Steel mills and certified test laboratories still carry cold notched bars to the impact tester by hand, so results depend on the operator and hands come near the hammer. We need a robotic pendulum impact testing machine, delivered as a complete cell with its cooling, guarding and operator's place.

1. It breaks V-notch steel bars of 55 x 10 x 10 mm to ISO 148, with 450 J. Free-swing losses stay under 0.5%.
2. It tests at any temperature from 0 to -80 °C. The bar is struck within 5 s of leaving the cold, with its notch within 0.5 mm of the middle of the span.
3. At least 100 bars are cold at once, and the run needs no attendant. Broken halves are out of the way before the next blow.
4. The handling carries 7 kg, tooling included, at its full reach, because customers will fit other tools.
5. With doors and gates shut, everything stands within 5 x 3 m and under 2.8 m. The floor may be cut 250 mm deep.
6. The site gives 220 V single-phase, with 5.5 kW for the cell in work, and air at 6 bar.
7. A stop or a power cut at any moment holds the hammer or brakes it. It never leaves it free.
8. Openings and distances of all guards follow ISO 13857. Operators load bars from outside while the cell is working.
9. We expect to sell 20 a year. This is a premium product: accuracy and uptime come before price, but we won't pay for tooling that 20 a year can't carry.
10. We have our own machining, sheet metal, welding and assembly. Foundries, forges, moulders, printers, gear cutters, heat treaters, grinders, profile and board suppliers all work for us on order.

## Design

**What the blow fixes**

I start at the hammer, because ISO 148 leaves it little freedom: 5 to 5.5 m/s at the bar. From a 150° start, a striking radius of 650 mm gives √(2 × 9.81 × 0.65 × 1.866) = 4.9 m/s, too slow, and 850 mm gives 5.6, too fast. I take 750 mm, which gives 5.24 m/s. The pendulum's moment must then be 450 / 1.866 = 241 N m.

That mass must pass anvils that stand only 40 mm apart. A disc of one thickness can't, so the hammer is a 30 mm C45 plate, milled to the striker's 16 mm where it passes the anvils. Bolted cheeks above and below that waist add the weight that the plate lacks. At the upper cheeks it is 90 mm thick and runs between columns 100 mm apart, with 5 mm each side.

A single column with an overhung shaft would leave better access. On the same 186 mm bearing spacing, though, a hammer 93 mm outside loads the nearer bearing with 1.5 times the pull, where a hammer in the middle gives each bearing half. So there are two columns, each with a 6208 bearing. The pendulum weighs an estimated 45 kg and pulls at most 4.7 times its weight at the bottom, about 1 kN a bearing. The front bearing locates and the rear one floats.

Base and columns are grey iron, sand cast on cores and milled. Twenty sets a year carry wooden patterns, and the cores give ribbed cells that would be many welds in plate. The columns are dowelled to the base so that the bearing seats line up over the anvils. Under them stands a concrete block of 1,260 x 900 x 600 mm, about 1,620 kg, sunk 200 mm. Anvils, supports and striker are O1 tool steel, hardened and ground, and can be replaced.

**Lifting, holding and letting go**

A 0.55 kW worm gear motor at 3.5 rpm gives about 620 N m, and the pendulum asks for 241 at most. It drives through a clutch that springs close and 24 V opens, slipping at 400 N m. A clutch that current closes would drop a half-raised hammer in a power cut. This one brakes it: 450 J / 400 N m is 1.12 rad, so the swing ends within about 64° once the clutch has shut.

A hook catches the rod 305 mm from the pivot, where the raised pendulum pulls with 241 × sin 150° / 0.305 = 395 N. The hook's pin lies on the line of that pull, so the solenoid fights only friction and the spring. I estimate 75 to 85 N of its 100. That is a thin margin and depends on a greased tooth, so the pull must be worked out for a dry tooth and a warm coil, and the solenoid enlarged if it falls short.

**From the cold to the anvils**

Cold gas is cleaner than a liquid, but ISO 148 asks 30 minutes' soak in gas against 5 in liquid, and gas escapes each time the lid opens. I choose a stirred bath in a stainless tank behind 40 mm of foam. Its liquid isn't fixed yet: ethanol, the usual one, burns, and contactors switch in the same housing, so vapour and sparks must be kept apart. One refrigeration stage won't reach -80 °C usefully, so two work in cascade. The evaporator's copper plate has 2 × 0.30 × 0.25 = 0.15 m² of face. With its coil I estimate 24 W/K, or about 170 W at 7 K, against a heat gain of some 105 W.

Three stacked trays of 40 hold 120 bars. The handling lifts the upper two off by their knobs as they empty.

A gantry would be stiff, but table, bath and anvils lie about 2.4 m apart one way and 1.3 m the other, and its frame would stand in front of the tester. A floor-standing six-axis arm between them covers all three. Its wrist centre reaches 155 + 620 + √(610² + 165²) = 1,407 mm. The gripper hangs from a 260 mm boom, so the wrist stays outside both guard and chamber. At the anvils the boom passes 21 mm or more under the guard's window rail.

The gripper closes with 65 N, 110 mm beyond its guides. That is 7.2 N m on jaws rated for 12. Phenolic pads keep the fingers' warmth from the bar.

**Can each joint carry it?**

- J1 is upright, so weight asks no torque of it. It gives 412 N m rated and 1,029 peak for acceleration.
- J2 is the tight one: an estimated 398 N m of 412 with 7 kg at full reach, 60 mm in front of the flange. At the boom's end the load adds 7 × 9.81 × 0.15 = 10, which leaves about 4.
- J3 needs about 130 of 167 N m there, of which the payload takes 7 × 9.81 × 0.94 = 65.
- J4 and J5 see at most 7 × 9.81 × 0.31 = 21 N m from the load at the boom's end, against 45 and 38.
- J6 sees 18 N m there if its axis lies level, which is all it is rated for.

J1 to J3 have cycloidal reducers whose own bearings carry the joints. J4 to J6 have strain-wave units, and J4's is hollow for the cables. All six motors have brakes.

J2 decides the materials. The lower arm is A356 aluminium, about 14 kg. In iron it would weigh some 23 kg more and add 23 × 9.81 × 0.31 = 70 N m, which J2 can't hold. Turntable and shoulder don't hang on J2, so they are ductile iron. Two 12 mm dowels between them take J1's peak: 1,029 / 0.056 = 18.4 kN each, 163 MPa in shear. The cycloidal reducers' seats are machined to H7.

The harness loops round J1's reducer, crosses J3 on its axis and runs through J4, so none of these three stretches it.

**Frames, covers and people**

The tester's guard is 40 mm aluminium profile with perforated steel panels. Their 9.9 mm squares lie 34 mm from the hammer, where ISO 13857 asks 25. Above the columns the frames alone would leave a gap 280 mm wide, so a plain 1.5 mm steel plate shuts it in front and behind. Round the column it leaves some 6 mm, which ask for 20 at most, and the hammer passes 55 behind it. A pneumatic door shuts the loading window before the latch can open. Outside stands a welded tube-and-mesh fence with a locked gate, and light curtains watch the openings.

At 20 a year an injection mould never pays, so turret cover, belt cover and control pod are sintered in PA12. Sheet parts are laser cut and bent, and the panels are punched on a turret press.

**Order of building**

Foundation, base, anvils and columns come first, then pendulum, latch, belt, bin, guard and lift drive. The arm is built from the turret outward, each input gear going in with its motor. Table, chamber, cabinet, fence and desk follow, then wiring and teaching. For service, the J1 to J3 reducers have grease plugs, and the chamber has two removable panels.

**Check against the brief**

1. 450 J and 5.24 m/s: met by calculation. Losses under 0.5%: to be tested. The dial's pointer takes only 0.1 J. The whole machine still needs its verification to ISO 148-2.
2. -80 °C: to be tested, with some 65 W in hand on estimates. Five seconds: to be tested. Door 0.63 s, jaws 0.1, latch 0.1 and fall 0.76 leave 3.4 s for the arm. Its J1 turn of about 94° takes 0.63 s at the motor's rated speed. The full 200°/s would need 4,000 rpm from a 3,000 rpm motor, and the wrist's top speeds up to 6,000, which the supplier must confirm. Notch within 0.5 mm: to be tested. A camera on the boom finds it, and positions are taught again whenever the hand has been off.
3. 100 bars: met, 120. A run without an attendant: to be tested, with the lifting of the trays. Clearing the halves: to be tested. The belt needs under 6 s from the anvils to its far end, and lifting the hammer from where it hangs takes 7. Under that end stands a welded steel bin of 160 x 240 x 450 mm, as the halves would otherwise pile up on the floor. It holds some 16 litres, and the steel of 120 bars is 0.7.
4. 7 kg: to be tested. At the boom's end J2 has 1% in hand and J6 nothing. Before release J6 needs a stronger drive, and J2 a stronger reducer or a lighter arm.
5. Space: met, about 4.5 x 2.7 m and 2.48 m high, with 200 mm sunk. The taller fence of point 8 fits too, as ISO 13857 never asks for more than 2.7 m.
6. Supply: voltage and air met, as drives and compressors take 220 V single-phase and the cylinders 6 bar. 5.5 kW is to be tested: about 6.6 kW is connected, but the arm doesn't draw its 3.5 kW steadily. The rest takes 3.1, so the arm's cycle must be worked out and its draw capped at 2.4 kW.
7. Stop and power cut: missed while the clutch shuts, the rest to be tested. By calculation the swing ends within about 64° after the clutch shuts, but until it has shut a falling hammer is free, and that time must be measured and put to the buyer, as point 7 allows none.
8. Guards: met at the hammer's panels and above the column, missed at the fence. Common mesh with 47 mm squares would ask for 850 mm, and the arm's safe zone ends 100 mm inside, so the fence has mesh with upright slots 8.7 mm wide, which ask for 80. Over the chamber its rail lies 5 mm above the hood, as a rail at the hatch's height would leave a slot of 85. But from 1,450 to 1,870 mm above the floor the fence has no mesh at all, and two stop boxes hang in that band and need another place first. The curtains at the hatch and the rear way begin only 345 mm above the floor, and the rear way is open again from 1,095 mm up. Upright slots of 55 and 65 mm are left beside the guard's left wing, of 20 and 50 mm beside the chamber and of 130 and 60 mm beside the cabinet, and 100 mm are open between the cabinet's roof and the curtain above it. Under the wing a level slot of some 17 mm is left, which asks for 120, and under the fence's lowest rail 105 mm are open, which ask for 850. These gaps need filling. The fence also needs more height by ISO 13857, as a hand reaches over its 1,910 mm, and its posts and feet must be worked out for that. A smaller zone can't replace the height, because the bath's middle lies only 445 mm inside the fence. Loading during work is missed too: a hand through the hatch's curtain stops the cell, and so does the gripper when it fetches from the table. Muting that curtain would let hand and gripper meet over the table's trays, which lie across the fence line. In its place the hatch needs a fixed guard round table and trays, from the floor up and closed on top, so that the arm's zone can cover the trays, with a door that stays locked unless the arm is held out of reach. The model that follows has none of these missing guards, and mustn't be released without them.
9. Cost: not costed. Apart from the castings' patterns and core boxes, the concrete block's formwork, and an extrusion die for the guard's profile if no supplier stocks it, no piece needs a mould or press tool of its own. Uptime isn't shown: the lives of belt, clutch lining and harness must be worked out.
10. Making: open, as none of the trades listed fills refrigerant circuits, casts concrete, winds springs, paints or coats with PTFE. The buyer must name a firm for each.

design.py (build123d, millimetres) builds the pieces and their assembly, and ends with product, the parts list, where each made piece names the folder of its shop programs. Part 1 of 7:

FILE: design.py
"""Robotic low-temperature Charpy impact cell, 450 J: pendulum tester, guard, six-axis arm, cold chamber, table, fence, cabinet and desk."""

import functools
import math
from bisect import bisect
from contextlib import contextmanager
from itertools import accumulate

from build123d import *


# ================================================================ sizes

SUNK = 200  # the foundation reaches this far under the shop floor; heights below are from that floor
PITCH = {3: 0.5, 4: 0.7, 5: 0.8, 6: 1, 8: 1.25, 10: 1.5, 12: 1.75, 16: 2, 20: 2.5}  # ISO 261 coarse
CLEAR = {3: 3.4, 4: 4.5, 5: 5.5, 6: 6.6, 8: 9, 10: 11, 12: 13.5, 16: 17.5, 20: 22}  # ISO 273 medium
HEAD = {3: 5.5, 4: 7, 5: 8.5, 6: 10, 8: 13, 10: 16, 12: 18, 16: 24, 20: 30}  # ISO 4762
KEY = {3: 2.5, 4: 3, 5: 4, 6: 5, 8: 6, 10: 8, 12: 10, 16: 14, 20: 17}
BUTTON = {4: (7.6, 2.2, 2.5), 5: (9.5, 2.75, 3), 6: (10.5, 3.3, 4), 8: (14, 4.4, 5)}  # ISO 7380: head, height, key
PILOT = 3.3  # for ST4.2 tapping screws
DRAFT, STOCK = 1.5, 3  # sand castings
LEAD_IN = 0.5
SLOT_PLAY, SLOT_RUN = 0.04, 2  # a dowel's slot is so much wider and longer than the dowel

# Tester. The column, head and pendulum are drawn from the pivot: x right, y up, z toward the front.
PIVOT_X, PIVOT_Z, PENDULUM, START = 20, 1525, 750, 150
FOUNDATION, FOUNDATION_TOP = (1260, 900), 400
BASE_X, BASE_Z, BASE = -140, 406, (960, 500, 119)
ANCHORS = [(x, y) for x in (-430, 430) for y in (-200, 200)]
ANCHOR_SEAT, WEDGE, DRAINS = 60, (110, 90, 50), [(x, y) for x in (-325, 325) for y in (-25, 25)]
GAP, COLUMN_FACE, COLUMN_FOOT, FOOT_OUT, FOOT_THICK = 50, 120, -675, 170, 30  # from the plane of the swing
LEAN_LEFT, LEAN_RIGHT, FOOT_LEFT, FOOT_RIGHT, HEAD_TOP, HEAD_RIGHT = 19.4, 13.2, -362, -35, 195, 115
FOOT_BOLTS = [(x, 148) for x in (-315, -200, -85)]
FOOT_PINS = [(x, 148) for x in (-280, -120)]  # they bring the two bearing seats in line, and over the anvils
SEAT_OUT, LEDGE_Y, LEDGE_RIGHT = 175, -775, 20
SPAN, BAR = 40, (55, 10)  # ISO 148 anvil span and test bar
STRIKE, HANG = 20, 4.5  # the striker's edge trails the rod by 20; hanging free it stands 4.5 further on, and just touches the bar
ANVIL_BOLTS, ANVIL_PIN = [(-13, 68), (-13, 98)], (-24, 83)  # the shoulder takes the blow, the pin sets the span
BEARING_Z, MAIN_BEARING = 84, (40, 80, 18)  # 6208
CAP_D, CAP_THICK, CAP_PCD, DRUM_PCD = 125, 12, 102, 190
DRUM, DRUM_END, DRUM_PINS = (210, 170, 120), -290, [(s * DRUM_PCD / 2, 0) for s in (1, -1)]  # clutch drum
HUB, ROD, ROD_END, SHOE = (100, 70), (40, 5), 590, (80, 60)
HAMMER_R, HAMMER_HALF, HAMMER_THICK, INNER_THICK, OUTER_THICK = 160, 138, 30, 30, 20
INNER_EDGE, OUTER_EDGE = 705, 809  # the weights leave the anvils a way; they give 241 N m and a centre of percussion within 0.99 to 1 of the length (ISO 148-2)
INNER_BOLTS = [(615, 0), (650, 0), (672, -85), (672, 85)]
OUTER_BOLTS = [(835, -80), (835, 80), (875, 0)]
STRIKER_X, STRIKER_BACK, STRIKER_BOLTS, STRIKER_THICK = (728, 766), 75, (737, 757), 16
WAIST = (708, 790)  # what passes between the anvils is no thicker than the striker (ISO 148-2)
CATCH, HOOK_REACH, HOOK_THICK = 305, 135, 12  # the hook's pin lies on the line of the pull
CATCH_FLAT, CATCH_BOLTS, CATCH_TIP, LATCH_SEAT = 19, (268, 284), 1.5, GAP + 2
CHEEK_BOLTS, BRIDGE_BOLTS, BRIDGE = [(-20, 160), (60, 160)], [(-18, 249), (36, 249)], (-32, 55, 240, 280)
SOLENOID_X, SOLENOID_Y, SPRING_X, LATCH_EYE = -63, (218, 303), -8, (62, 306)
DIAL, DIAL_CUT, DIAL_PCD, SCALE_R, POINTER_R, DRIVER_R = (-195, 130, -200, 195), 75, 64, 172, 180, 34
POD_TOP, POD_CREASE, POD_CHIN, POD_FACE = -203, -538, -635, 235
POD_LEAN = 16
POD_BOLTS = [(-200, -395), (-12, -395), (-270, -520), (-35, -520)]
SCREEN, SCREEN_AT, BUTTONS = (220, 160), (-79, -294), [(-216, -469), (-137, -469), (-58, -469)]
ROLLER_D, ROLLER_Z, BELT_WIDTH, ROLLERS, ARM_LENGTH = 40, 527, 80, (-840, 610), 400  # fragment collector

# Guard, drawn from its middle, on the level of the pivot.
PROFILE, GROOVE, FRAME_Z = 40, (2, 6), 80  # depth between the frames
GUARD_W, GUARD_H, GUARD_CUT = 1050, 950, 450
POST_X, INNER_X, CROSSBAR_Y, WINDOW_Y, MULLION_X = 540, 160, 390, -475, 200
LEFT_STRUT_X, RIGHT_STRUT_X, GUARD_FOOT_X = -141, 166, 68
CORNER_LEG, DOOR_GAP, HINGE_YS, CATCH_Y = 31, 3, (230, 700), 465
PANEL_THICK, HOLE_PITCH, HOLE = 1.5, 20, 14  # squares of 9.9, 14 across their corners: ISO 13857 asks 25 from them to the hammer, which passes at 34
DOOR_TRAVEL, DOOR_Z, CYLINDER_Y, CARRIAGE_X = 190, 150, -712, 350

# Arm.
ARM_AT, ARM_Z = (-140, -1200), 195  # distance from the tester
SHOULDER_OUT, SHOULDER_UP, LOWER_ARM, ELBOW_UP, FOREARM, FLANGE = 155, 525, 620, 165, 610, 100
YAW, LEAN, DROOP = 20, 31, 69  # J1; lower arm from upright; forearm under level
ARM_FOOT, ARM_BOLTS, ARM_DRUM, ARM_DECK, ARM_RIM = 345, 290, 350, 190, 225
TABLE_UNDER, TABLE_TOP, TABLE_BOSS, STOP_R = 228, 250, 280, 195
SHOULDER_BOLTS, SHOULDER_PINS = [(x, y) for x in (116, 152) for y in (-8, 40)], [(134, -12), (134, 44)]  # the pins alone bear J1's peak, at 163 MPa
BASE_PINS = [(-158, -110), (158, 110)]
COVER_BOLTS = [(-140, 30), (-150, -45), (-10, -131)]
LINK_IN, LINK_OUT, LINK_WIDTH, LINK_ENDS = 45, 130, 110, (98, 82)
LINK_SCREWS = [(x, y) for x in (225, 370, 515) for y in (-35, 35)]
ELBOW_R, GEARBOX, GEARBOX_HALF = 106, (62, 145, 70, 217), 56
MODULE, PINION, WHEEL = 1.5, 22, 48
ROLL_MOTOR_Y = ELBOW_UP - MODULE * (PINION + WHEEL) / 2
GEARBOX_SCREWS = [(y, z) for y in (88, 205) for z in (-44, 44)]
FORE_FLANGE, FORE_FLOOR, FORE_BACK, FORE_RIM, FORE_GAP, BEND_MOTOR_X = 187, -62, -72, 42, 540, 470
FORE_SCREWS, FORE_PINS = [(x, s * y) for x, y in ((335, 28), (410, 36), (526, 38)) for s in (-1, 1)], [(372, -30), (534, 44)]
BELT_SCREWS = [(410, 0), (535, -32), (535, 32)]
PULLEY_TEETH, BELT_PITCH = 24, 5  # HTD 5M
WRIST_HALF, WRIST_R, WRIST_FRONT = 32, 48, 56
JAW_TRAVEL, BOOM, HAND_TURN, BAR_AT = 7, 260, -55, 225  # the gripper hangs beside the flange, turned on its boom; a bar's middle lies so far under the flange
#          frame, pilot, its height, bolt circle, screw, shaft, its length, stator, brake, encoder across, encoder long (IEC 72 flanges)
MOTORS = {130: (130, 110, 5, 145, 8, 22, 55, 102, 30, 80, 30), 80: (80, 70, 3, 90, 6, 19, 35, 85, 30, 56, 25), 60: (60, 50, 3, 70, 5, 14, 30, 55, 25, 44, 20), 40: (40, 30, 2.5, 46, 4, 8, 25, 52, 22, 32, 18)}
#          carrier, spigot, flange, long, flange from, to, case circle, screw, carrier circle, screw, input, seal, motor face
CYCLOIDS = {40: (135, 160, 190, 62, 14, 38, 175, 8, 100, 12, 40, 55, 90), 20: (105, 122, 145, 55, 12, 32, 134, 6, 76, 10, 30, 42, 78)}
#          ring, its length, its circle, screw, output flange, its length, its circle, screw, shaft, bore, shaft beyond the ring, output spigot
WAVES = {25: (86, 25, 74, 5, 110, 17, 100, 4, 38, 28, 79, 58), 20: (68, 18, 58, 4, 90, 12, 80, 4, 14, 0, 30, 40)}

# Table, fence, chamber
TABLE_AT, TABLE_LEGS, TABLE_HEIGHT, TABLE_LOW, TABLE_PLATE = (-140, -2200), (692, 560), 720, 100, (755, 620, 12)
BRACKET_HOLE = 22  # from the corner of an angle bracket
TRAY, TRAY_XS, TRAY_Y, TRAY_GRID, TRAY_FEET = (300, 280), (-183, 183), -150, (28, 66, 10, 4), (284, 264)
TUBE, FENCE_Y, FENCE_HEIGHT, FENCE_FOOT, MESH = 40, -2320, 1910, (125, 10), (12.7, 76.2, 4)  # slots of 8.7: ISO 13857 asks 80 from them to the arm, which stays 100 inside
RAIL_ZS, HATCH_Z, BAYS, FENCE_LEFT, FENCE_RIGHT, GATE_OPEN = (125, 1390, 1430, 1890), 1150, (320, 925, 420, 1040, 710), -1020, 1380, 32
CHAMBER_AT, CHAMBER, SHOULDER, PLINTH, SKIN = (720, -1700), (810, 640, 1045), (725, 880), 100, 1.5
DECK_Z, DECK_THICK, TANK_AT, TANK, LID_TRAVEL, LID_RAILS = 970, 6, (215, 320), (320, 360, 150), 330, 245
CABINET_AT, CABINET = (995, -2350), (555, 500, 1005)
DESK_YS, DESK_TUBE, DESK_LEGS = (-3230, -2470), 20, (1070, 1535)
DESK_BOW = [(1060, 1272), (845, 1272, 40), (810, 1030, 700), (862, 752, 60), (1172, 752, 40), (1225, 688, 40), (1545, 688)]
DUCT, DUCT_Y, DUCT_X, DUCT_REAR = (95, 50), -1452, 597, 512

IRON, DUCTILE, A356, MILD, S355, C45, CRMO, O1 = "cast iron", "ductile iron", "aluminium A356", "mild steel S235", "structural steel S355", "steel C45", "alloy steel 42CrMo4", "tool steel O1"
DC01, INOX, ALU, ALU_SHEET, ALU_PROFILE, NYLON = "steel DC01", "stainless steel 304", "aluminium 6061-T6", "aluminium 5052-H32", "aluminium 6063-T6", "PA12"
BLACK, WHITE, GREY, DARK, BEIGE, SILVER, BLUED = "#1c1c1c paint", "#ececec paint", "#c4c4c4 paint", "#505254 paint", "#c9b799 paint", "aluminium", "blackened steel"
UP, DOWN, RIGHT, LEFT, BACK, FRONT = (0, 0, 1), (0, 0, -1), (1, 0, 0), (-1, 0, 0), (0, 1, 0), (0, -1, 0)
X, Y, Z, CUT = Vector(RIGHT), Vector(BACK), Vector(UP), Mode.SUBTRACT

# ================================================================ features

pieces, makers, notes = {}, {}, []


def listed(name, entry):
    """Enters a piece in the parts list; its holes, turned outline and machined faces stay with it for the shop."""
    def wrap(function):
        @functools.cache
        @functools.wraps(function)
        def build():
            notes.append({"holes": [], "cuts": [], "profile": None, "stock": None})
            part = function()
            part.notes = notes.pop()
            return part
        pieces[name], makers[name], build.piece = entry, build, name
        return build
    return wrap


def made(name, material, finish, **more):
    return listed(name, {"folder": name.lower().replace(" ", "_"), "material": material, "finish": finish, **more})


def bought(name, what, grams=None, finish="steel", material="steel", **more):
    return listed(name, {"bought": what, **({"grams": grams, "finish": finish, "material": material} if grams else {}), **more})


def sin(a):
    return math.sin(math.radians(a))


def cos(a):
    return math.cos(math.radians(a))


def tan(a):
    return math.tan(math.radians(a))


def ring(pcd, count, start=0, at=(0, 0)):
    return [(at[0] + pcd / 2 * cos(start + 360 * k / count), at[1] + pcd / 2 * sin(start + 360 * k / count)) for k in range(count)]


def corners(w, h, at=(0, 0)):
    return [(at[0] + x * w / 2, at[1] + y * h / 2) for x, y in ((-1, -1), (1, -1), (1, 1), (-1, 1))]


def at_z(z, points):
    return [(x, y, z) for x, y in points]


def at_y(y, points):
    return [(x, y, z) for x, z in points]


def at_x(x, points):
    return [(x, y, z) for y, z in points]


def path(points, closed=False):
    """Lines through (x, y) or (x, y, radius), with the corners rounded."""
    p, ends = [Vector(*q[:2]) for q in points], []
    for k, q in enumerate(points):
        if len(q) < 3 or not q[2]:
            ends.append((p[k], None, p[k]))
            continue
        a, b = (p[k - 1] - p[k]).normalized(), (p[(k + 1) % len(p)] - p[k]).normalized()
        half = math.acos(a.dot(b)) / 2
        ends.append((p[k] + a * (q[2] / math.tan(half)), p[k] + (a + b).normalized() * (q[2] / math.sin(half) - q[2]), p[k] + b * (q[2] / math.tan(half))))
    edges = []
    for k, (a, middle, b) in enumerate(ends):
        if middle is not None:
            edges.append(Edge.make_three_point_arc(a, middle, b))
        if (closed or k + 1 < len(ends)) and (ends[(k + 1) % len(ends)][0] - b).length > 1e-6:
            edges.append(Edge.make_line(b, ends[(k + 1) % len(ends)][0]))
    return Wire(edges)


def outline(points, r=0, holes=()):
    """A sketch of that outline; r rounds the corners that name no radius."""
    face = Face(path([q if len(q) > 2 else (*q, r) for q in points], True), list(holes))
    return face if face.normal_at().Z > 0 else -face


def rect(x0, x1, y0, y1, r=0):
    return outline([(x0, y0), (x1, y0), (x1, y1), (x0, y1)], r)


def disc(d, at=(0, 0)):
    return Face(Wire.make_circle(d / 2, Plane((*at, 0))))


def pad(sketch, z0, z1, draft=0, mode=Mode.ADD, on=Plane.XY):
    """Extrudes the sketch from z0 to z1; with draft it narrows on the way."""
    faces = [on.offset(z0) * (f if (f.normal_at().Z > 0) == (z1 > z0) else -f) for f in sketch.faces()]
    return extrude(faces, abs(z1 - z0), taper=draft, mode=mode)


def block(x0, x1, y0, y1, z0, z1, r=0, mode=Mode.ADD):
    return pad(rect(x0, x1, y0, y1, r), z0, z1, mode=mode)


def rod(d, z0, z1, at=(0, 0), mode=Mode.ADD, on=Plane.XY):
    return pad(disc(d, at), z0, z1, mode=mode, on=on)


def turned(profile, mode=Mode.ADD):
    """Revolves (diameter, z) about z."""
    if mode == Mode.ADD:
        notes[-1]["profile"] = profile
    return revolve(Plane.XZ * outline([(q[0] / 2, *q[1:]) for q in profile]), Axis.Z, mode=mode)


def sleeve(bore, d, z0, z1, c=0.5):
    return turned([(bore + 2 * c, z0), (d - 2 * c, z0), (d, z0 + c), (d, z1 - c), (d - 2 * c, z1), (bore + 2 * c, z1), (bore, z1 - c), (bore, z0 + c)])


def milled(sketch, level, height, on=Plane.XY, fit=False):
    """A face, pocket or seat that is cut from a casting, down to that level."""
    notes[-1]["cuts"].append({"sketch": sketch, "plane": on, "floor": level, "top": level + height, "fit": fit})
    pad(sketch, level, level + height, mode=CUT, on=on)


def seat(d, level, height, on=Plane.XY, at=(0, 0), mouth=None):
    """A round H7 seat, with a lead-in where it opens: at its top, or at the level mouth."""
    milled(disc(d, at), level, height, on, fit=True)
    mouth = level + height if mouth is None else mouth
    notes[-1]["cuts"][-1].update(d=d, centre=at, mouth=mouth)
    add(on.location * Pos(*at, mouth - LEAD_IN) * Solid.make_cone(d / 2, d / 2 + LEAD_IN, LEAD_IN), mode=CUT)


def hole(points, way, d, depth, thru=True, tap=0, sink=None, ream=False, thread=0):
    """Holes that enter at the points; sink is a counterbore (diameter, depth); thread is the tapped length."""
    steps = [(sink[0], 0), sink] if sink else []
    top = sink[1] if sink else 0
    steps += [(tap, top), (tap, thread)] if tap else []
    top = thread if tap else top
    steps += [(d, top), (d, depth)] if depth > top else []
    tool = Solid.revolve(Plane.XZ * outline([(0, -steps[0][1]), *((a / 2, -b) for a, b in steps), (0, -depth - (0 if thru else d / 2 / tan(59)))]), 360, Axis.Z)
    add([Plane(p, z_dir=-Vector(way)).location * tool for p in points], mode=CUT)
    notes[-1]["holes"] += [{"at": Vector(p), "way": Vector(way).normalized(), "d": d, "depth": depth, "thru": thru, "tap": tap, "thread": thread, "sink": sink, "ream": ream} for p in points]


def clearance(points, way, m, depth, sink=0):
    hole(points, way, CLEAR[m], depth, sink=(HEAD[m] + (1 if m < 8 else 2), sink) if sink else None)


def recess(points, way, d, depth):
    hole(points, way, 0, depth, sink=(d, depth))


def tapped(points, way, m, depth, thru=False):
    hole(points, way, round(m - PITCH[m] + 0.001, 1), depth + (0 if thru else 3 * PITCH[m]), thru, m, thread=depth)


def reamed(points, way, d, depth, thru=False):
    hole(points, way, d, depth, thru, ream=True)


def dowel_slot(spot, toward, way, d, depth, thru=False):
    """It takes a dowel that sits in the mating piece, and points at what locates the two: so it only clocks them."""
    along, wide, deep = Plane(spot, x_dir=Vector(spot) - Vector(toward), z_dir=-Vector(way)), d + SLOT_PLAY, depth + 0.5 * thru
    milled(outline(corners(wide + SLOT_RUN, wide), wide / 2), -deep, deep, along)
    notes[-1]["cuts"][-1].update(slot=wide)


def hole_and_slot(pins, way, d, depth, thru=False):
    """For two dowels: a reamed hole for the first, a slot for the second."""
    reamed(pins[:1], way, d, depth, thru)
    dowel_slot(pins[1], pins[0], way, d, depth, thru)


def zero_mark(spot, way):
    """A drilled dot; the dots on the two sides of a joint face each other at its zero."""
    hole([Vector(spot) - Vector(way)], way, 3, 2.5, thru=False)


def bent(points, t, z0, z1, on=Plane.XY, r=None):
    """Sheet of thickness t, bent along the points (it lies to their left) with inside radius r, from z0 to z1."""
    p, r, near, far = [Vector(*q) for q in points], r or t, [], []
    ways = [(b - a).normalized() for a, b in zip(p, p[1:])]
    for k, q in enumerate(p):
        a, b = ways[max(k - 1, 0)], ways[min(k, len(ways) - 1)]
        side, turn = Z.cross(a + b) * (t / (1 + a.dot(b))), a.cross(b).Z
        near.append((q.X, q.Y, 0 if abs(turn) < 1e-9 else r + t * (turn > 0)))
        far.append((q.X + side.X, q.Y + side.Y, 0 if abs(turn) < 1e-9 else r + t * (turn < 0)))
    pad(outline(near + far[::-1]), z0, z1, on=on)


def pan(w, d, h, t):
    """A sheet pan about z, open upward, with open corners."""
    for a, b, on in ((w, d, Plane.XZ), (d, w, Plane.YZ)):
        bent([(-a / 2, h), (-a / 2, 0), (a / 2, 0), (a / 2, h)], t, -b / 2 + 2 * t, b / 2 - 2 * t, on)
    for x, y in corners(w - 2 * t, d - 2 * t):
        block(x - 2 * t, x + 2 * t, y - 2 * t, y + 2 * t, 0, h, mode=CUT)


def sawn(section, length, start=0, end=0):
    """A length of stock along x. The section lies in y and z; the ends are mitred by start and end."""
    notes[-1]["stock"] = {"section": section, "length": length, "start": start, "end": end}
    w, h, t = section.get("w"), section.get("h"), section.get("wall")
    if section["type"] == "polygon":
        sketch = outline(section["outline"], holes=[path(q, True) for q in section["holes"]])
    elif section["type"] == "tube":
        sketch = disc(section["d"]) - disc(section["d"] - 2 * t)
    elif section["type"] == "box":
        sketch = outline(corners(w, h), section["r"]) - outline(corners(w - 2 * t, h - 2 * t), max(section["r"] - t, 0))
    else:
        sketch = outline(corners(w, h))
    pad(sketch, -40 * bool(start), length + 40 * bool(end), on=Plane.YZ)
    for x, angle, out in ((0, start, -1), (length, end, 1)):
        if angle:
            pad(outline([(x - 30 * tan(angle), -30), (x + 30 * tan(angle), 30), (x + out * 80, 30), (x + out * 80, -30)]), -30, 30, mode=CUT)


def gear(teeth, backlash=0.1):
    """The sketch of a 20 degree involute wheel, with a tooth on +x."""
    r = MODULE * teeth / 2
    base, tip, root = r * cos(20), r + MODULE, r - 1.25 * MODULE
    roll = lambda q: math.sqrt(max((q / base) ** 2 - 1, 0))
    half = lambda q: math.degrees((math.pi * MODULE / 2 - backlash) / (2 * r) + tan(20) - math.radians(20) - roll(q) + math.atan(roll(q)))
    flank = [root + (tip - root) * k / 5 for k in range(6)]
    tooth = [(q, -half(q)) for q in flank] + [(q, half(q)) for q in flank[::-1]]
    return outline([(q * cos(a + 360 * k / teeth), q * sin(a + 360 * k / teeth)) for k in range(teeth) for q, a in tooth])


def round_edges(part, z, r):
    fillet([e for e in part.edges() if abs(e.bounding_box().min.Z - z) < 0.01 and abs(e.bounding_box().max.Z - z) < 0.01], r)


def well(sketch, z0, z1, draft=2, r=4, mode=CUT):
    """A cast pocket from z0 to its floor at z1, with a fillet round the floor."""
    with BuildPart() as room:
        pad(sketch, z0, z1, draft)
        round_edges(room, z1, r)
    add(room.part, mode=mode)


def cross_section(x, y0, y1, z0, z1, n, mid, slope, side):
    """The outline across X at x: y0 to y1 wide at height mid, z0 to z1 high. n: 2 an ellipse, 3 full, 6 nearly square; (above, below) if they differ. Both halves lean in from mid by slope, the draft."""
    y, half, edges = (y0 + y1) / 2, (y1 - y0) / 2, []
    for high, power in zip((z1 - mid, z0 - mid), n if isinstance(n, tuple) else (n, n)):
        if abs(high) < 1e-6:
            edges.append(Edge.make_line((x, y1, mid), (x, y0, mid)))
            continue
        lean = min(slope * abs(high), 0.6 * half)
        turns = [k * math.pi / 400 for k in range(401)]
        rise = [abs(math.sin(t)) ** (2 / power) if 0 < k < 400 else 0 for k, t in enumerate(turns)]
        fine = [Vector(x, y + (half - lean * r) * math.copysign(abs(math.cos(t)) ** (2 / power), math.cos(t)), mid + high * r) for t, r in zip(turns, rise)]
        run = [0, *accumulate((b - a).length for a, b in zip(fine, fine[1:]))]
        spots = [(bisect(run, s := run[-1] * k / 12) - 1, s) for k in range(1, 12)]
        points = [fine[0], *(fine[i] + (fine[i + 1] - fine[i]) * ((s - run[i]) / (run[i + 1] - run[i])) for i, s in spots), fine[-1]]
        ways = [Vector(0, -lean, way * high).normalized() * (run[-1] / 12) for way in (1, -1)]
        edges.append(Edge.make_spline(points, ways, parameters=list(range(13)), scale=False))
    return Wire([edges[side < 0], Edge.make_line((x, y0, mid), (x, y1, mid))] if side else edges)


def rounded(s, depth, how):
    """Rows that close the end s over depth: a "dome", a barrel about "y" or "z" (which narrows at its tip, for draft), or "flat" with an edge of that radius."""
    x, y0, y1, z0, z1, n, mid = s
    y, out = (y0 + y1) / 2, []
    for f in (0.12, 0.2, 0.3, 0.4, 0.5, 0.6, 0.7, 0.8, 0.87, 0.93, 0.97, 0.99, 1):
        fy, fz = {"dome": (f, f), "y": (1, f), "z": (f, 1 - (1 - f) ** 4 * 1.3), "flat": (1, 1)}[how]
        edge = abs(depth) * (1 - f) * (how == "flat")
        out.append((x + depth * (1 - math.sqrt(1 - f * f)), y + (y0 - y) * fy + edge, y + (y1 - y) * fy - edge, mid + (z0 - mid) * fz + edge, mid + (z1 - mid) * fz - edge, n, mid))
    return out


def even(rows):
    """Rows at even steps, on curves that pass through the given ones and never overshoot them: a loft through uneven sections bulges."""
    flat = [(*r[:5], *(r[5] if isinstance(r[5], tuple) else (r[5], r[5])), r[6]) for r in rows]
    steps = [math.hypot(b[0] - a[0], max(abs(v - u) for u, v in zip(a[1:5], b[1:5]))) for a, b in zip(flat, flat[1:])]
    rates = [[(v - u) / h for u, v in zip(a, b)] for a, b, h in zip(flat, flat[1:], steps)]
    slopes = [rates[0], *([2 * p * q / (p + q) if p * q > 0 else 0 for p, q in zip(a, b)] for a, b in zip(rates, rates[1:])), rates[-1]]
    out, count = [], min(max(round(sum(steps) / 15), 20), 40)
    for i in range(count):
        s, k = i * sum(steps) / (count - 1), 0
        while k < len(steps) - 1 and s > steps[k]:
            s, k = s - steps[k], k + 1
        t, h = s / steps[k], steps[k]
        r = [(1 + 2 * t) * (1 - t) ** 2 * a + t * (1 - t) ** 2 * h * p + t * t * (3 - 2 * t) * b + t * t * (t - 1) * h * q for a, b, p, q in zip(flat[k], flat[k + 1], slopes[k], slopes[k + 1])]
        out.append((*r[:5], (r[5], r[6]), r[7]))
    return out


def laid(rows, wall, start, end, past):
    rows = [(*r[:5], r[5] if len(r) > 5 else 2.5, r[6] if len(r) > 6 else (r[3] + r[4]) / 2) for r in rows]
    if wall:
        slope = lambda k, i: (rows[min(k + 1, len(rows) - 1)][i] - rows[max(k - 1, 0)][i]) / (rows[min(k + 1, len(rows) - 1)][0] - rows[max(k - 1, 0)][0])
        rows = [(r[0], *(r[i] + wall * math.hypot(1, slope(k, i)) * (1 if i % 2 else -1) for i in range(1, 5)), *r[5:]) for k, r in enumerate(rows)]
    for way, how in ((1, start), (-1, end)):
        first, rest = (rows[0], rows[1:]) if way > 0 else (rows[-1], rows[-2::-1])
        first = (first[0] + way * (wall if how else -past * bool(wall)), *first[1:])
        rows = ((rounded(first, way * max(how[0] - wall, 1), how[1]) if how else [first]) + rest)[::way]
    return even(rows)


def lofted(rows, wall=0.0, start=None, end=None, side=0, past=1.0, draft=1.5, at=Plane.XY):
    """A smooth solid along X through rows (x, y0, y1, z0, z1, n, mid); n and mid may be left off; mid = z0 (a flat bottom) is for solid bodies with square or dome ends only.
    start, end: (depth, "dome", "y", "z" or "flat") closes that end inside the first or last x, round or with an edge radius, and the next row lies further in than depth; None cuts it square and leaves it open.
    With wall: the room inside, which runs past an open end. side: 1 or -1 gives only what lies above or below mid; a room then reaches 1 past it, so that a half shell is the one less the other. at: where X, Y and Z lie."""
    rows = [(*r[:6], r[6] - side * bool(wall)) for r in laid(rows, wall, start, end, past)]
    near = [(rows[max(k - 1, 0)], rows[min(k + 1, len(rows) - 1)]) for k in range(len(rows))]
    steep = [min(math.hypot(1, max(abs(b[1] - a[1]), abs(b[2] - a[2])) / (b[0] - a[0])), 4) for a, b in near]
    return Solid.make_loft([at * cross_section(*r, math.tan(math.radians(draft)) * s, side) for r, s in zip(rows, steep)])


# ================================================================ standard parts


@functools.cache
def make_screw(kind, m, length):
    """Cap screw ISO 4762, button screw ISO 7380 or tapping screw ISO 7049; the shank points to -z."""
    d, k, key = (HEAD[m], m, KEY[m]) if kind == "Screw" else BUTTON[m] if kind == "Button screw" else (8, 3.1, 2.5)
    top = [(d, 0.9 * k), (0.9 * d, k)] if kind == "Screw" else [(d, 0.15 * k), (0.9 * d, 0.4 * k), (0.45 * d, k)]
    with BuildPart() as screw:
        revolve(Plane.XZ * outline([(a / 2, b) for a, b in ((0, -length), (0.8 * m, -length), (m, 0.5 - length), (m, 0), (d, 0), *top, (0, k))]), Axis.Z)
        pad(outline(ring(key / cos(30), 6)), 0.45 * k, k, mode=CUT)
    return screw.part


def make_ring(bore, d, width):
    with BuildPart() as piece:
        pad(disc(d) - disc(bore), 0, width)
    return piece.part


def bearing(name, number, bore, d, width, grams=None):
    """A ball bearing as its two rings, standing on z = 0."""
    what, split = f"BEARING {number}" if not grams else f"ball bearing {number}-2Z, {bore} x {d} x {width}", bore + 0.32 * (d - bore)
    bought(f"{name} inner ring", what, grams and 0.35 * grams)(lambda: make_ring(bore, split, width))
    bought(f"{name} outer ring", what, grams and 0.65 * grams)(lambda: make_ring(split + 0.2, d, width))


bearing("Main bearing", 6208, *MAIN_BEARING, 370)
bearing("Roller bearing", 6001, 12, 28, 8)
bearing("Wrist bearing", 6805, 25, 37, 7)


def make_key(w, h, length):
    """Parallel key DIN 6885 A, along z, its underside on x = 0."""
    with BuildPart() as key:
        pad(rect(-w / 2, w / 2, -length / 2, length / 2, w / 2), 0, h, on=Plane.YZ)
    return key.part


bought("Hub key", "parallel key DIN 6885 A 14x9x56", 52)(lambda: make_key(14, 9, 56))
bought("Clutch key", "parallel key DIN 6885 A 10x8x56", 33)(lambda: make_key(10, 8, 56))


@bought("Hammer nut", "hammer-head nut M5 for slot 8", 3, "zinc steel")
def make_hammer_nut():
    with BuildPart() as nut:  # the profile's face is z = 0, its slot runs along x
        block(-3.9, 3.9, -8, 8, -9, -3.5, r=1)
        tapped([(0, 0, -3.5)], DOWN, 5, 5.5, thru=True)
    return nut.part


def make_device(w, h, d, entry=0, button=0):
    """A unit for a mounting plate, with an ear above and below, and a row of terminals; it may have a cable entry in its back, or a mushroom button."""
    with BuildPart() as device:
        block(-w / 2, w / 2, -h / 2, h / 2, 0, d, r=3)
        block(-12, 12, -h / 2 - 18, h / 2 + 18, 0, 3, r=3)
        block(-w / 2 + 5, w / 2 - 5, -h / 2 + 5, -h / 2 + 20, d - 8, d, mode=CUT)
        clearance(at_z(3, [(0, -h / 2 - 10), (0, h / 2 + 10)]), DOWN, 4, 3)
        if entry:
            rod(entry, 0, 3, mode=CUT)
        if button:
            turned([(0, d), (22, d), (22, d + 14), (button, d + 15), (button, d + 20), (button - 8, d + 23), (0, d + 23)])
    return device.part


DEVICES = {
    "Servo controller": ("six-axis robot controller with servo amplifiers and brake outputs, 220 V 3.5 kW, STO input, safe speed and zone monitoring", (400, 280, 200), 14000),
    "Fuse block": ("four fuse holders 10 x 38, 230 V: 20 A servos, 6 A lift, 16 A chamber, 4 A supply and fan", (72, 80, 62), 240),
    "Earth bar": ("earth terminal bar, 8 ways of 6 mm2", (120, 30, 25), 120),
    "Safety relay": ("safety relay 24 V, two channels, with stop, door and light curtain inputs", (45, 100, 115), 300),
    "Contactor": ("contactor 32 A, coil 24 V, with mirror contact", (45, 90, 95), 420),
    "Power supply": ("power supply 230 V to 24 V 10 A", (63, 125, 115), 900),
    "Tester PLC": ("PLC 24 V with 100 kHz encoder counter, RS232 and Modbus TCP", (130, 90, 80), 450),
    "Release relay": ("safety relay 24 V 8 A, two circuits of two force-guided contacts in series, monitored", (45, 90, 75), 280),
    "Inverter": ("frequency inverter 220 V single-phase, 0.75 kW, STO input", (75, 140, 125), 1100),
    "Dump valve": ("safety exhaust valve 24 V 3 W, two channels, with soft start", (60, 70, 70), 700),
    "Valve island": ("valve island, three 5/2 solenoid valves 24 V 2 W, with regulator and pressure switch", (100, 110, 60), 850),
    "Gate switch": ("coded safety switch with spring-locked bolt, 1000 N, unlocked by 24 V, two channels", (36, 30, 25), 180),
    "Gate actuator": ("coded actuator for the gate's locking bolt", (24, 30, 30), 60),
    "Light curtain": ("safety light curtain 750, type 4, 24 V 5 W, with fixed blanking: sender or receiver", (30, 760, 50), 900),
    "Stop box": ("emergency stop button in a slim box, two break contacts, 24 V", (38, 90, 40, 0, 38), 160),
    "Temperature controller": ("PID temperature controller and soak timer, 220 V, Pt100 input, with cut-out", (90, 90, 18, 30), 300),
    "Chamber starter": ("starter box 220 V: two contactors 12 A with overload relays, and a timer that holds the second stage back", (110, 140, 110), 1600),
    "Pressure switch": ("high and low pressure cut-out for refrigerant, opens at 20 bar, 230 V", (50, 70, 60), 350),
    "Cascade exchanger": ("brazed plate heat exchanger, 20 plates, insulated", (80, 190, 70), 2200),
    "Bath pump": ("magnet-drive stirring pump for -80 C, 220 V 25 W, in an insulating jacket", (80, 130, 90), 1800),
    "Drain cock": ("stainless ball valve with hose tail 8, on a foot", (30, 40, 50), 150),
}
DEVICE_FINISH = {"Stop box": "#c81e1e plastic", "Light curtain": "#e4e4e4 plastic"}
for _name, (_what, _size, _grams) in DEVICES.items():
    bought(_name, _what, _grams, DEVICE_FINISH.get(_name, "#8e9296 plastic"), "PC")(functools.partial(make_device, *_size))

BREAKER, BREAKER_SCREWS, BREAKER_KNOB = (54, 90, 75), [(0, -34), (0, 34)], 40


@bought("Main breaker", "main switch with residual-current breaker, 2 poles, 230 V 40 A, for door mounting", 350, "#8e9296 plastic", "PC")
def make_main_breaker():
    """The door's inside is z = 0; the rotary handle stands out through it."""
    w, h, d = BREAKER
    with BuildPart() as breaker:
        block(-w / 2, w / 2, -h / 2, h / 2, 0, d, r=3)
        block(-w / 2 + 5, w / 2 - 5, -h / 2 + 5, -h / 2 + 20, d - 8, d, mode=CUT)
        rod(BREAKER_KNOB, -10, 0)
        block(-5, 5, -18, 18, -26, -10, r=3)
        tapped(at_z(0, BREAKER_SCREWS), UP, 4, 10)
    return breaker.part


@bought("Earth stud", "weld stud M6 with ring terminal, serrated washers and nut", 12, "zinc steel")
def make_earth_stud():
    with BuildPart() as stud:
        turned([(0, 0), (8, 0), (8, 1), (12, 1), (12, 5), (6, 5), (6, 14), (0, 14)])
        pad(outline(ring(10 / cos(30), 6)), 5, 10)
    return stud.part


def make_bushing(d, wall):
    """Lines a cable hole of that diameter; the wall lies under z = 0."""
    with BuildPart() as bushing:
        turned([(d - 3, -wall - 4), (d - 1, -wall - 4), (d + 1, -wall - 0.1), (d - 0.2, -wall - 0.1), (d - 0.2, 0), (d + 6, 0), (d + 6, 2), (d - 1, 2), (d - 3, 1)])
    return bushing.part


BUSHINGS = {80: 2, 60: 2, 24: DECK_THICK, 20: SKIN}  # hole: wall
for _d, _wall in BUSHINGS.items():
    bought(f"Bushing {_d}", f"snap-in cable bushing for a {_d} hole", _d / 8, "black plastic", "PA6")(functools.partial(make_bushing, _d, _wall))

GLANDS = {20: (13.2, 24), 12: (4.2, 15)}  # thread: bore, across flats


def make_gland(m):
    bore, flats = GLANDS[m]
    with BuildPart() as gland:
        turned([(bore, -8), (m, -8), (m, 0), (flats - 1, 0), (flats - 1, 22, 4), (bore, 22)])
        for z0, z1 in ((0, 5), (9, 17)):
            pad(outline(ring(flats / cos(30), 6)) - disc(bore), z0, z1)
    return gland.part


def make_gland_nut(m):
    with BuildPart() as nut:
        pad(outline(ring((GLANDS[m][1] + 2) / cos(30), 6)) - disc(m), 0, 5)
    return nut.part


for _m in GLANDS:
    _thread = {"d": _m, "pitch": 1.5, "from": [0, 0, 0]}
    bought(f"Cable gland M{_m}", f"cable gland M{_m} x 1.5 with cord grip", _m / 2, "#8e9296 plastic", "PA6", threads=[{**_thread, "male": True, "to": [0, 0, -8]}])(functools.partial(make_gland, _m))
    bought(f"Gland nut M{_m}", f"gland locknut M{_m} x 1.5", 2, "#8e9296 plastic", "PA6", threads=[{**_thread, "male": False, "to": [0, 0, 5]}])(functools.partial(make_gland_nut, _m))


def make_guide_rail(length):
    with BuildPart() as rail:
        pad(outline([(-10, 0), (10, 0), (10, 6), (7, 9), (10, 12), (10, 15), (-10, 15), (-10, 12), (-7, 9), (-10, 6)]), 0, length, on=Plane.YZ)
        clearance([(x, 0, 15) for x in (20, length / 2, length - 20)], DOWN, 5, 15, sink=7)
    return rail.part


def make_carriage():
    with BuildPart() as carriage:
        block(-32, 32, -21, 21, 4, 30, r=2)
        pad(outline([(-10.05, 0), (10.05, 0), (10.05, 6), (7.07, 9), (10.05, 12), (10.05, 15.05), (-10.05, 15.05), (-10.05, 12), (-7.07, 9), (-10.05, 6)]), -32, 32, mode=CUT, on=Plane.YZ)
        tapped([(-18, 0, 30), (18, 0, 30)], DOWN, 5, 9)
    return carriage.part


GUIDES = {"Door": 300, "Lid": 440}
for _name, _length in GUIDES.items():
    bought(f"{_name} rail", f"ball guide size 20, rail {_length} long with one carriage", 2.1 * _length)(functools.partial(make_guide_rail, _length))
    bought(f"{_name} carriage", f"ball guide size 20, rail {_length} long with one carriage", 260)(make_carriage)


@made("Carriage spacer", ALU, SILVER)
def make_carriage_spacer():
    with BuildPart() as spacer:
        block(-30, 30, -15, 15, 0, 20, r=3)
        clearance([(-18, 0, 20), (18, 0, 20)], DOWN, 5, 20)
    return spacer.part


# ================================================================ tester: foundation and frame

BASE_TOP = BASE_Z + BASE[2]
HOOK_AT = (CATCH * sin(180 - START) - HOOK_REACH * cos(180 - START), CATCH * cos(180 - START) + HOOK_REACH * sin(180 - START))
ARM_FEET = [(20, 68), (20, 100)]  # screws of a collector arm: from its inner end, from the belt's middle
ARM_ENDS = (ROLLERS[0] - 35 + ARM_LENGTH, ROLLERS[1] + 35 - ARM_LENGTH)
GUARD_FEET = [(x, s * (FRAME_Z + 42)) for x in (-POST_X, GUARD_FOOT_X) for s in (-1, 1)]
BOX, BOX_AT = (400, 180, 635), (-325, 265)  # the tester's electric box: size, and the middle of its back wall
BOX_FEET = [(-150, 90), (150, 90)]


def left_edge(y):
    return FOOT_LEFT + (y - COLUMN_FOOT) * tan(LEAN_LEFT)


def right_edge(y):
    return FOOT_RIGHT + (y - COLUMN_FOOT) * tan(LEAN_RIGHT)


@bought("Foundation", "precast reinforced concrete foundation block with cast-in threaded sockets", 1620000, "#b4b4b4 paint", "concrete")
def make_foundation():
    (w, d), top = FOUNDATION, SUNK + FOUNDATION_TOP
    floor = SUNK + BASE_Z - WEDGE[2]
    with BuildPart() as foundation:
        block(-w / 2, w / 2, -d / 2, d / 2, 0, top)
        for x, y in ANCHORS:  # pockets for the wedges
            block(x - 65, x + 65, y - 50, y + 50, floor, top, mode=CUT)
        tapped(at_z(floor, ANCHORS), DOWN, 20, 50)
        tapped([(BOX_AT[0] - BASE_X + x, BOX_AT[1] + y, top) for x, y in BOX_FEET], DOWN, 8, 25)
    return foundation.part


@bought("Levelling wedge", "screw-adjusted levelling wedge 110 x 90 x 50, bolt-through", 3300, "#3f6b5c paint", IRON)
def make_levelling_wedge():
    w, d, h = WEDGE
    with BuildPart() as wedge:
        block(-w / 2, w / 2, -d / 2, d / 2, 0, h, r=5)
        pad(outline(ring(22, 6, at=(0, 22))), w / 2, w / 2 + 8, on=Plane.YZ)
        hole([(0, 0, h)], DOWN, 24, h)
    return wedge.part


def base_levels():
    """Seat top and anvil ledge above the base's underside, and the pivot's x on the base."""
    return PIVOT_Z + COLUMN_FOOT - BASE_Z, PIVOT_Z + LEDGE_Y - BASE_Z, PIVOT_X - BASE_X


@functools.cache
def base_blank():
    (w, d, h), (top, ledge, px) = BASE, base_levels()
    left = lambda z: px + left_edge(z + BASE_Z - PIVOT_Z)
    with BuildPart() as blank:
        pad(outline(corners(w + 4, d + 4), 30), -STOCK, h, DRAFT)
        round_edges(blank, h, 8)
        well(Compound([outline(corners(110, 110, (x + math.copysign(20, x), y + math.copysign(20, y))), 30) for x, y in ANCHORS]), h, ANCHOR_SEAT)  # recesses for the anchor bolts
        pad(rect(-w, w, -GAP + 4, GAP - 4), h, h - 25, 3, CUT)  # way for the belt's return run
        for s in (-1, 1):
            for z, right in ((ledge + STOCK, px + LEDGE_RIGHT), (top + STOCK, px + FOOT_RIGHT + STOCK)):
                lean = lambda q: (top - q) * tan(1.2)
                loft([Plane.XY.offset(q) * rect(left(q), right + (z - q) * tan(1.2), *sorted((s * (GAP + 5.5 - lean(q)), s * (SEAT_OUT + lean(q)))), 8) for q in ((h - 1, z) if z < top else (ledge - 20, z))])
    return blank.part


@functools.cache
def base_cores():
    """Ribbed cells under the base, and the hollows of the two seats."""
    (top, ledge, px), h = base_levels(), BASE[2]
    with BuildPart() as cells:
        bays = ((-365, -290), (-262, -110), (-82, 70), (98, 220), (248, 365))
        ends = ((-455, -393), (393, 455))
        well(Compound([rect(x0, x1, -48, 48, 15) for x0, x1 in bays + ends]), -STOCK, 62, mode=Mode.ADD)
        well(Compound([rect(x0, x1, *sorted((s * 76, s * y)), 15) for row, y in ((bays, 222), (ends, 140)) for x0, x1 in row for s in (-1, 1)]), -STOCK, h - 32, mode=Mode.ADD)
        for s in (-1, 1):
            for (a, b), (c, e) in (((-250, -120), (-165, -105)), ((-72, 60), (-72, 60))):
                loft([Plane.XY.offset(h - 40) * rect(a, b, *sorted((s * 82, s * 148)), 15), Plane.XY.offset(top - 55) * rect(c + 6, e - 6, *sorted((s * 88, s * 142)), 15)])
            well(rect(104, 158, *sorted((s * 82, s * 148)), 15), h - 40, ledge - 40, 1.5, mode=Mode.ADD)
        round_edges(cells, top - 55, 5)
    return cells.part


@made("Tester base", IRON, BLACK)
def make_tester_base():
    (w, d, h), (top, ledge, px) = BASE, base_levels()
    with BuildPart() as base:
        add(base_blank())
        add(base_cores(), mode=CUT)
        milled(rect(-w, w, -d, d), 0, STOCK, Plane.XY.rotated((180, 0, 0)))
        milled(rect(-w, w, -d, d), top, STOCK)
        milled(rect(px + FOOT_RIGHT, w, -d, d), ledge, top - ledge, fit=True)
        hole(at_z(ANCHOR_SEAT, ANCHORS), DOWN, 24, ANCHOR_SEAT)
        hole(at_z(h - 25, DRAINS), DOWN, 6.6, 32)  # for the frost that melts under the belt
        tapped([(px + x, s * y, top) for x, y in FOOT_BOLTS for s in (-1, 1)], DOWN, 16, 32)
        tapped([(px + x, s * y, ledge) for x, y in ANVIL_BOLTS for s in (-1, 1)], DOWN, 10, 24)
        for s in (-1, 1):
            hole_and_slot([(px + x, s * y, top) for x, y in FOOT_PINS[::-1]], DOWN, 12, 23)  # the hole lies toward the anvils
        reamed([(px + ANVIL_PIN[0], s * ANVIL_PIN[1], ledge) for s in (-1, 1)], DOWN, 8, 18)
        tapped([(x - BASE_X, y, h) for x, y in GUARD_FEET], DOWN, 8, 16)
        tapped([(end + out * x - BASE_X, s * y, h) for end, out in zip(ARM_ENDS, (-1, 1)) for x, y in ARM_FEET for s in (-1, 1)], DOWN, 8, 16)
    return base.part


def column_outline(foot):
    knee = COLUMN_FOOT + (HEAD_RIGHT - FOOT_RIGHT) / tan(LEAN_RIGHT)
    return outline([(left_edge(foot), foot, 4), (right_edge(foot), foot, 4), (HEAD_RIGHT, knee, 100), (HEAD_RIGHT, HEAD_TOP, 25), (left_edge(HEAD_TOP), HEAD_TOP, 25)])


def column_blank():
    """Drawn as the front column; its pull is z."""
    foot = COLUMN_FOOT - STOCK - 2
    with BuildPart() as blank:
        pad(column_outline(foot), GAP, COLUMN_FACE, DRAFT)
        round_edges(blank, COLUMN_FACE, 2)
        pad(outline([(left_edge(foot) + 4, foot), (right_edge(foot) - 4, foot), (right_edge(foot), COLUMN_FOOT + FOOT_THICK + 6), (left_edge(foot) + 18, COLUMN_FOOT + FOOT_THICK + 6)], 5), GAP + 10, FOOT_OUT, DRAFT)
        pad(disc(DRUM[0] + 4), COLUMN_FACE - 1, COLUMN_FACE + STOCK, 5)
    return blank.part


def column_cores():
    with BuildPart() as cells:
        for y0, y1 in ((-635, -480), (-458, -310), (-288, -130)):
            pad(outline([(left_edge(y0) + 28, y0), (right_edge(y0) - 28, y0), (right_edge(y1) - 28, y1), (left_edge(y1) + 28, y1)], 20), GAP, COLUMN_FACE - 22, 2)
        round_edges(cells, COLUMN_FACE - 22, 6)
    return cells.part


def column():
    with BuildPart() as casting:
        add(column_blank())
        add(column_cores(), mode=CUT)
        milled(disc(DRUM[0] + 60), COLUMN_FACE, STOCK)
        milled(rect(FOOT_LEFT - 60, FOOT_RIGHT + 60, COLUMN_FOOT - 60, COLUMN_FOOT), GAP - 0.5, FOOT_OUT - GAP + 0.5, fit=True)
        seat(MAIN_BEARING[1], BEARING_Z, COLUMN_FACE - BEARING_Z)
        milled(disc(70), GAP - 0.5, BEARING_Z - GAP + 0.5)
        tapped(at_z(COLUMN_FACE, ring(CAP_PCD, 4, 45)), DOWN, 8, 18)
        clearance(at_z(COLUMN_FACE, CHEEK_BOLTS), DOWN, 10, COLUMN_FACE - GAP, sink=20)
        milled(rect(FOOT_LEFT - 40, FOOT_RIGHT + 60, COLUMN_FOOT + FOOT_THICK, COLUMN_FOOT + FOOT_THICK + 40), COLUMN_FACE + 10, FOOT_OUT - COLUMN_FACE - 10)
        clearance([(x, COLUMN_FOOT, z) for x, z in FOOT_BOLTS], BACK, 16, FOOT_THICK)
        reamed([(x, COLUMN_FOOT, z) for x, z in FOOT_PINS], BACK, 12, FOOT_THICK, thru=True)
        tapped(at_z(COLUMN_FACE, POD_BOLTS), DOWN, 5, 22, thru=True)
    return casting.part


@made("Front column", IRON, BLACK)
def make_front_column():
    with BuildPart() as front:
        add(column())
        milled(rect(-150, 150, -260, -125), -LATCH_SEAT, 2.5, Plane.XY.rotated((180, 0, 0)))  # for the latch
    return front.part


def mirror_notes():
    """Turns the holes and cuts noted so far over, for a piece mirrored in its xy plane."""
    flip = lambda v: Vector(v.X, v.Y, -v.Z)
    for h in notes[-1]["holes"]:
        h["at"], h["way"] = flip(h["at"]), flip(h["way"])
    for c in notes[-1]["cuts"]:
        c["sketch"], c["plane"] = c["sketch"].mirror(Plane.XZ), Plane.XY.rotated((180, 0, 0))


@made("Rear column", IRON, BLACK)
def make_rear_column():
    with BuildPart() as rear:
        mirror(column(), Plane.XY)
        mirror_notes()
        clearance(at_z(-GAP, ring(DRUM_PCD, 4, 45)), DOWN, 10, COLUMN_FACE - GAP, sink=20)
        reamed(at_z(-COLUMN_FACE, DRUM_PINS), UP, 8, 15)
        milled(rect(-150, 150, 125, 260), -LATCH_SEAT, 2.5)  # for the latch
    return rear.part



ANVIL_FACE = STRIKE - HANG - BAR[1]
SUPPORT_THICK = -PENDULUM - BAR[1] / 2 - LEDGE_Y

@made("Support", O1, BLUED)
def make_support():
    with BuildPart() as support:
        pad(outline([(FOOT_RIGHT, SPAN / 2 + 12), (ANVIL_FACE - 4, SPAN / 2), (STRIKE + 5, SPAN / 2), (STRIKE + 5, 115), (FOOT_RIGHT, 115)], 1), 0, SUPPORT_THICK)
        clearance(at_z(SUPPORT_THICK, ANVIL_BOLTS), DOWN, 10, SUPPORT_THICK)
        reamed([(*ANVIL_PIN, SUPPORT_THICK)], DOWN, 8, SUPPORT_THICK, thru=True)
    return support.part


@made("Anvil", O1, "steel")
def make_anvil():  # ISO 148: span 40, radius 1, taper 11 degrees
    with BuildPart() as anvil:
        pad(outline([(FOOT_RIGHT, SPAN / 2 + (ANVIL_FACE - FOOT_RIGHT) * tan(11) - 0.2), (ANVIL_FACE, SPAN / 2 - 0.2), (ANVIL_FACE, 115), (FOOT_RIGHT, 115)], 1), 0, 25)
        clearance(at_z(25, ANVIL_BOLTS), DOWN, 10, 25)
        reamed([(*ANVIL_PIN, 25)], DOWN, 8, 25, thru=True)
    return anvil.part


@bought("Specimen", "Charpy V-notch test bar ISO 148, 55 x 10 x 10", 43, prop=True)
def make_specimen():
    with BuildPart() as bar:
        pad(outline([(-5, -27.5), (5, -27.5), (5, 27.5), (-5, 27.5), (-5, 2 * tan(22.5)), (-3, 0), (-5, -2 * tan(22.5))]), 0, BAR[1])
    return bar.part


# ---------------------------------------------------------------- pendulum (x along the rod, y against the swing)

HUB_FLAT, HUB_BORE, NOSE = 45, 45, 12
CLUTCH_SEAT, CLUTCH_STOP, CLUTCH_KEY, SET_SCREW_Z, CLUTCH_FACE = 35, 153.5, 185, 162, 220  # the last four behind the plane of the swing; two keys bear the pendulum at 67 MPa
BEARING_OUT = BEARING_Z + MAIN_BEARING[2]
CAP_FACE = COLUMN_FACE + CAP_THICK


@made("Pivot shaft", CRMO, "steel", threads=[{"male": True, "d": 40, "pitch": 1.5, "from": [0, 0, BEARING_OUT + 3], "to": [0, 0, BEARING_OUT + 13]}])
def make_pivot_shaft():
    thread, seat, half = MAIN_BEARING[0], MAIN_BEARING[0] + 0.01, HUB[1] / 2  # bearing seats k5
    with BuildPart() as shaft:
        turned([(0, 4.5 - CLUTCH_FACE), (4, 1 - CLUTCH_FACE), (CLUTCH_SEAT - 2, 1 - CLUTCH_FACE), (CLUTCH_SEAT, 2 - CLUTCH_FACE), (CLUTCH_SEAT, -CLUTCH_STOP), (37, -CLUTCH_STOP), (38, 0.5 - CLUTCH_STOP), (38, -BEARING_OUT - 2), (seat, -BEARING_OUT - 1), (seat, -BEARING_Z), (51, -BEARING_Z), (52, -BEARING_Z + 0.5),
                (52, -half - 0.5), (51, -half), (HUB_BORE - 0.02, -half), (HUB_BORE - 0.02, BEARING_Z - 3), (seat, BEARING_Z - 1), (seat, BEARING_OUT - 1), (37.6, BEARING_OUT - 1), (37.6, BEARING_OUT + 3), (thread, BEARING_OUT + 3),
                (thread, BEARING_OUT + 12), (thread - 2, BEARING_OUT + 13), (NOSE, BEARING_OUT + 13), (NOSE, 152.5), (NOSE - 1, 153), (0, 153)])
        back = Plane((0, 0, 0), x_dir=UP, z_dir=LEFT)
        milled(rect(-28, 28, -7, 7, 7), HUB_BORE / 2 - 5.5, 6, back, fit=True)
        for side in (BACK, FRONT):
            milled(rect(-CLUTCH_KEY - 28, -CLUTCH_KEY + 28, -5, 5, 5), CLUTCH_SEAT / 2 - 5, 6, Plane((0, 0, 0), x_dir=UP, z_dir=side), fit=True)
        tapped([(0, 0, 153)], DOWN, 6, 14)
    return shaft.part


@made("Hub", S355, DARK)
def make_hub():
    with BuildPart() as hub:
        sleeve(HUB_BORE, HUB[0], -HUB[1] / 2, HUB[1] / 2, 1)
        milled(rect(-60, 60, -60, 60), HUB_FLAT, 6, Plane.YZ)
        block(-HUB_BORE / 2 - 3.8, 0, -7, 7, -HUB[1] / 2, HUB[1] / 2, mode=CUT)
    return hub.part


@made("Hub spacer", C45, BLUED)
def make_hub_spacer():
    with BuildPart() as spacer:
        sleeve(HUB_BORE + 0.1, 52, HUB[1] / 2, BEARING_Z)
    return spacer.part


@bought("Locknut", "locknut KM8, M40 x 1.5, with locking insert", 85, threads=[{"male": False, "d": 40, "pitch": 1.5, "from": [0, 0, 0], "to": [0, 0, 11]}])
def make_locknut():
    with BuildPart() as nut:
        turned([(40, 0), (50, 0), (58, 2.5), (58, 11), (40, 11)])
        for x, y in ring(58, 4):
            block(x - 3, x + 3, y - 3, y + 3, 0, 11, mode=CUT)
    return nut.part


@made("Pendulum rod", S355, DARK)
def make_pendulum_rod():
    with BuildPart() as tube:
        sawn({"type": "tube", "d": ROD[0], "wall": ROD[1]}, ROD_END - HUB_FLAT)
        hole([(40, 0, -ROD[0] / 2)], UP, 4, ROD[1] + 1)  # vent
        for side in (BACK, FRONT):  # flats for the catch lug and its screws
            milled(rect(CATCH - 45.1 - HUB_FLAT, CATCH - 12.9 - HUB_FLAT, -30, 30), CATCH_FLAT, 2, Plane((0, 0, 0), x_dir=RIGHT, z_dir=side))
        clearance([(x - HUB_FLAT, CATCH_FLAT, 0) for x in CATCH_BOLTS], FRONT, 6, 2 * CATCH_FLAT)
    return tube.part


@made("Rod shoe", S355, DARK)
def make_rod_shoe():
    with BuildPart() as shoe:
        pad(outline([(ROD_END, -SHOE[1] / 2, 2), (ROD_END + SHOE[0], -SHOE[1] / 2, 10), (ROD_END + SHOE[0], SHOE[1] / 2, 10), (ROD_END, SHOE[1] / 2, 2)]), -HAMMER_THICK / 2, HAMMER_THICK / 2)
        tapped(at_z(HAMMER_THICK / 2, INNER_BOLTS[:2]), DOWN, 12, HAMMER_THICK, thru=True)
    return shoe.part


@made("Catch lug", CRMO, BLUED)
def make_catch_lug():  # its tip and the hook's are hardened, and meet at 1,270 MPa at most
    with BuildPart() as lug:
        pad(outline([(CATCH - 45, CATCH_FLAT, 0), (CATCH - 13, CATCH_FLAT, 0), (CATCH - 13, 45, 1.6), (CATCH, 45, CATCH_TIP), (CATCH, 49), (CATCH - 11, 58), (CATCH - 43, 55)], 1), -HOOK_THICK / 2, HOOK_THICK / 2)
        tapped([(x, CATCH_FLAT, 0) for x in CATCH_BOLTS], BACK, 6, 14)
    return lug.part


def hammer_disc(x0=0, x1=2 * PENDULUM):
    return disc(2 * HAMMER_R, (PENDULUM, 0)) & rect(x0, x1, -HAMMER_HALF, HAMMER_HALF)


def hammer_plate():
    return hammer_disc() - outline([(725, 45, 7), (769, 45, 7), (794, -150), (703, -150)])  # less its throat
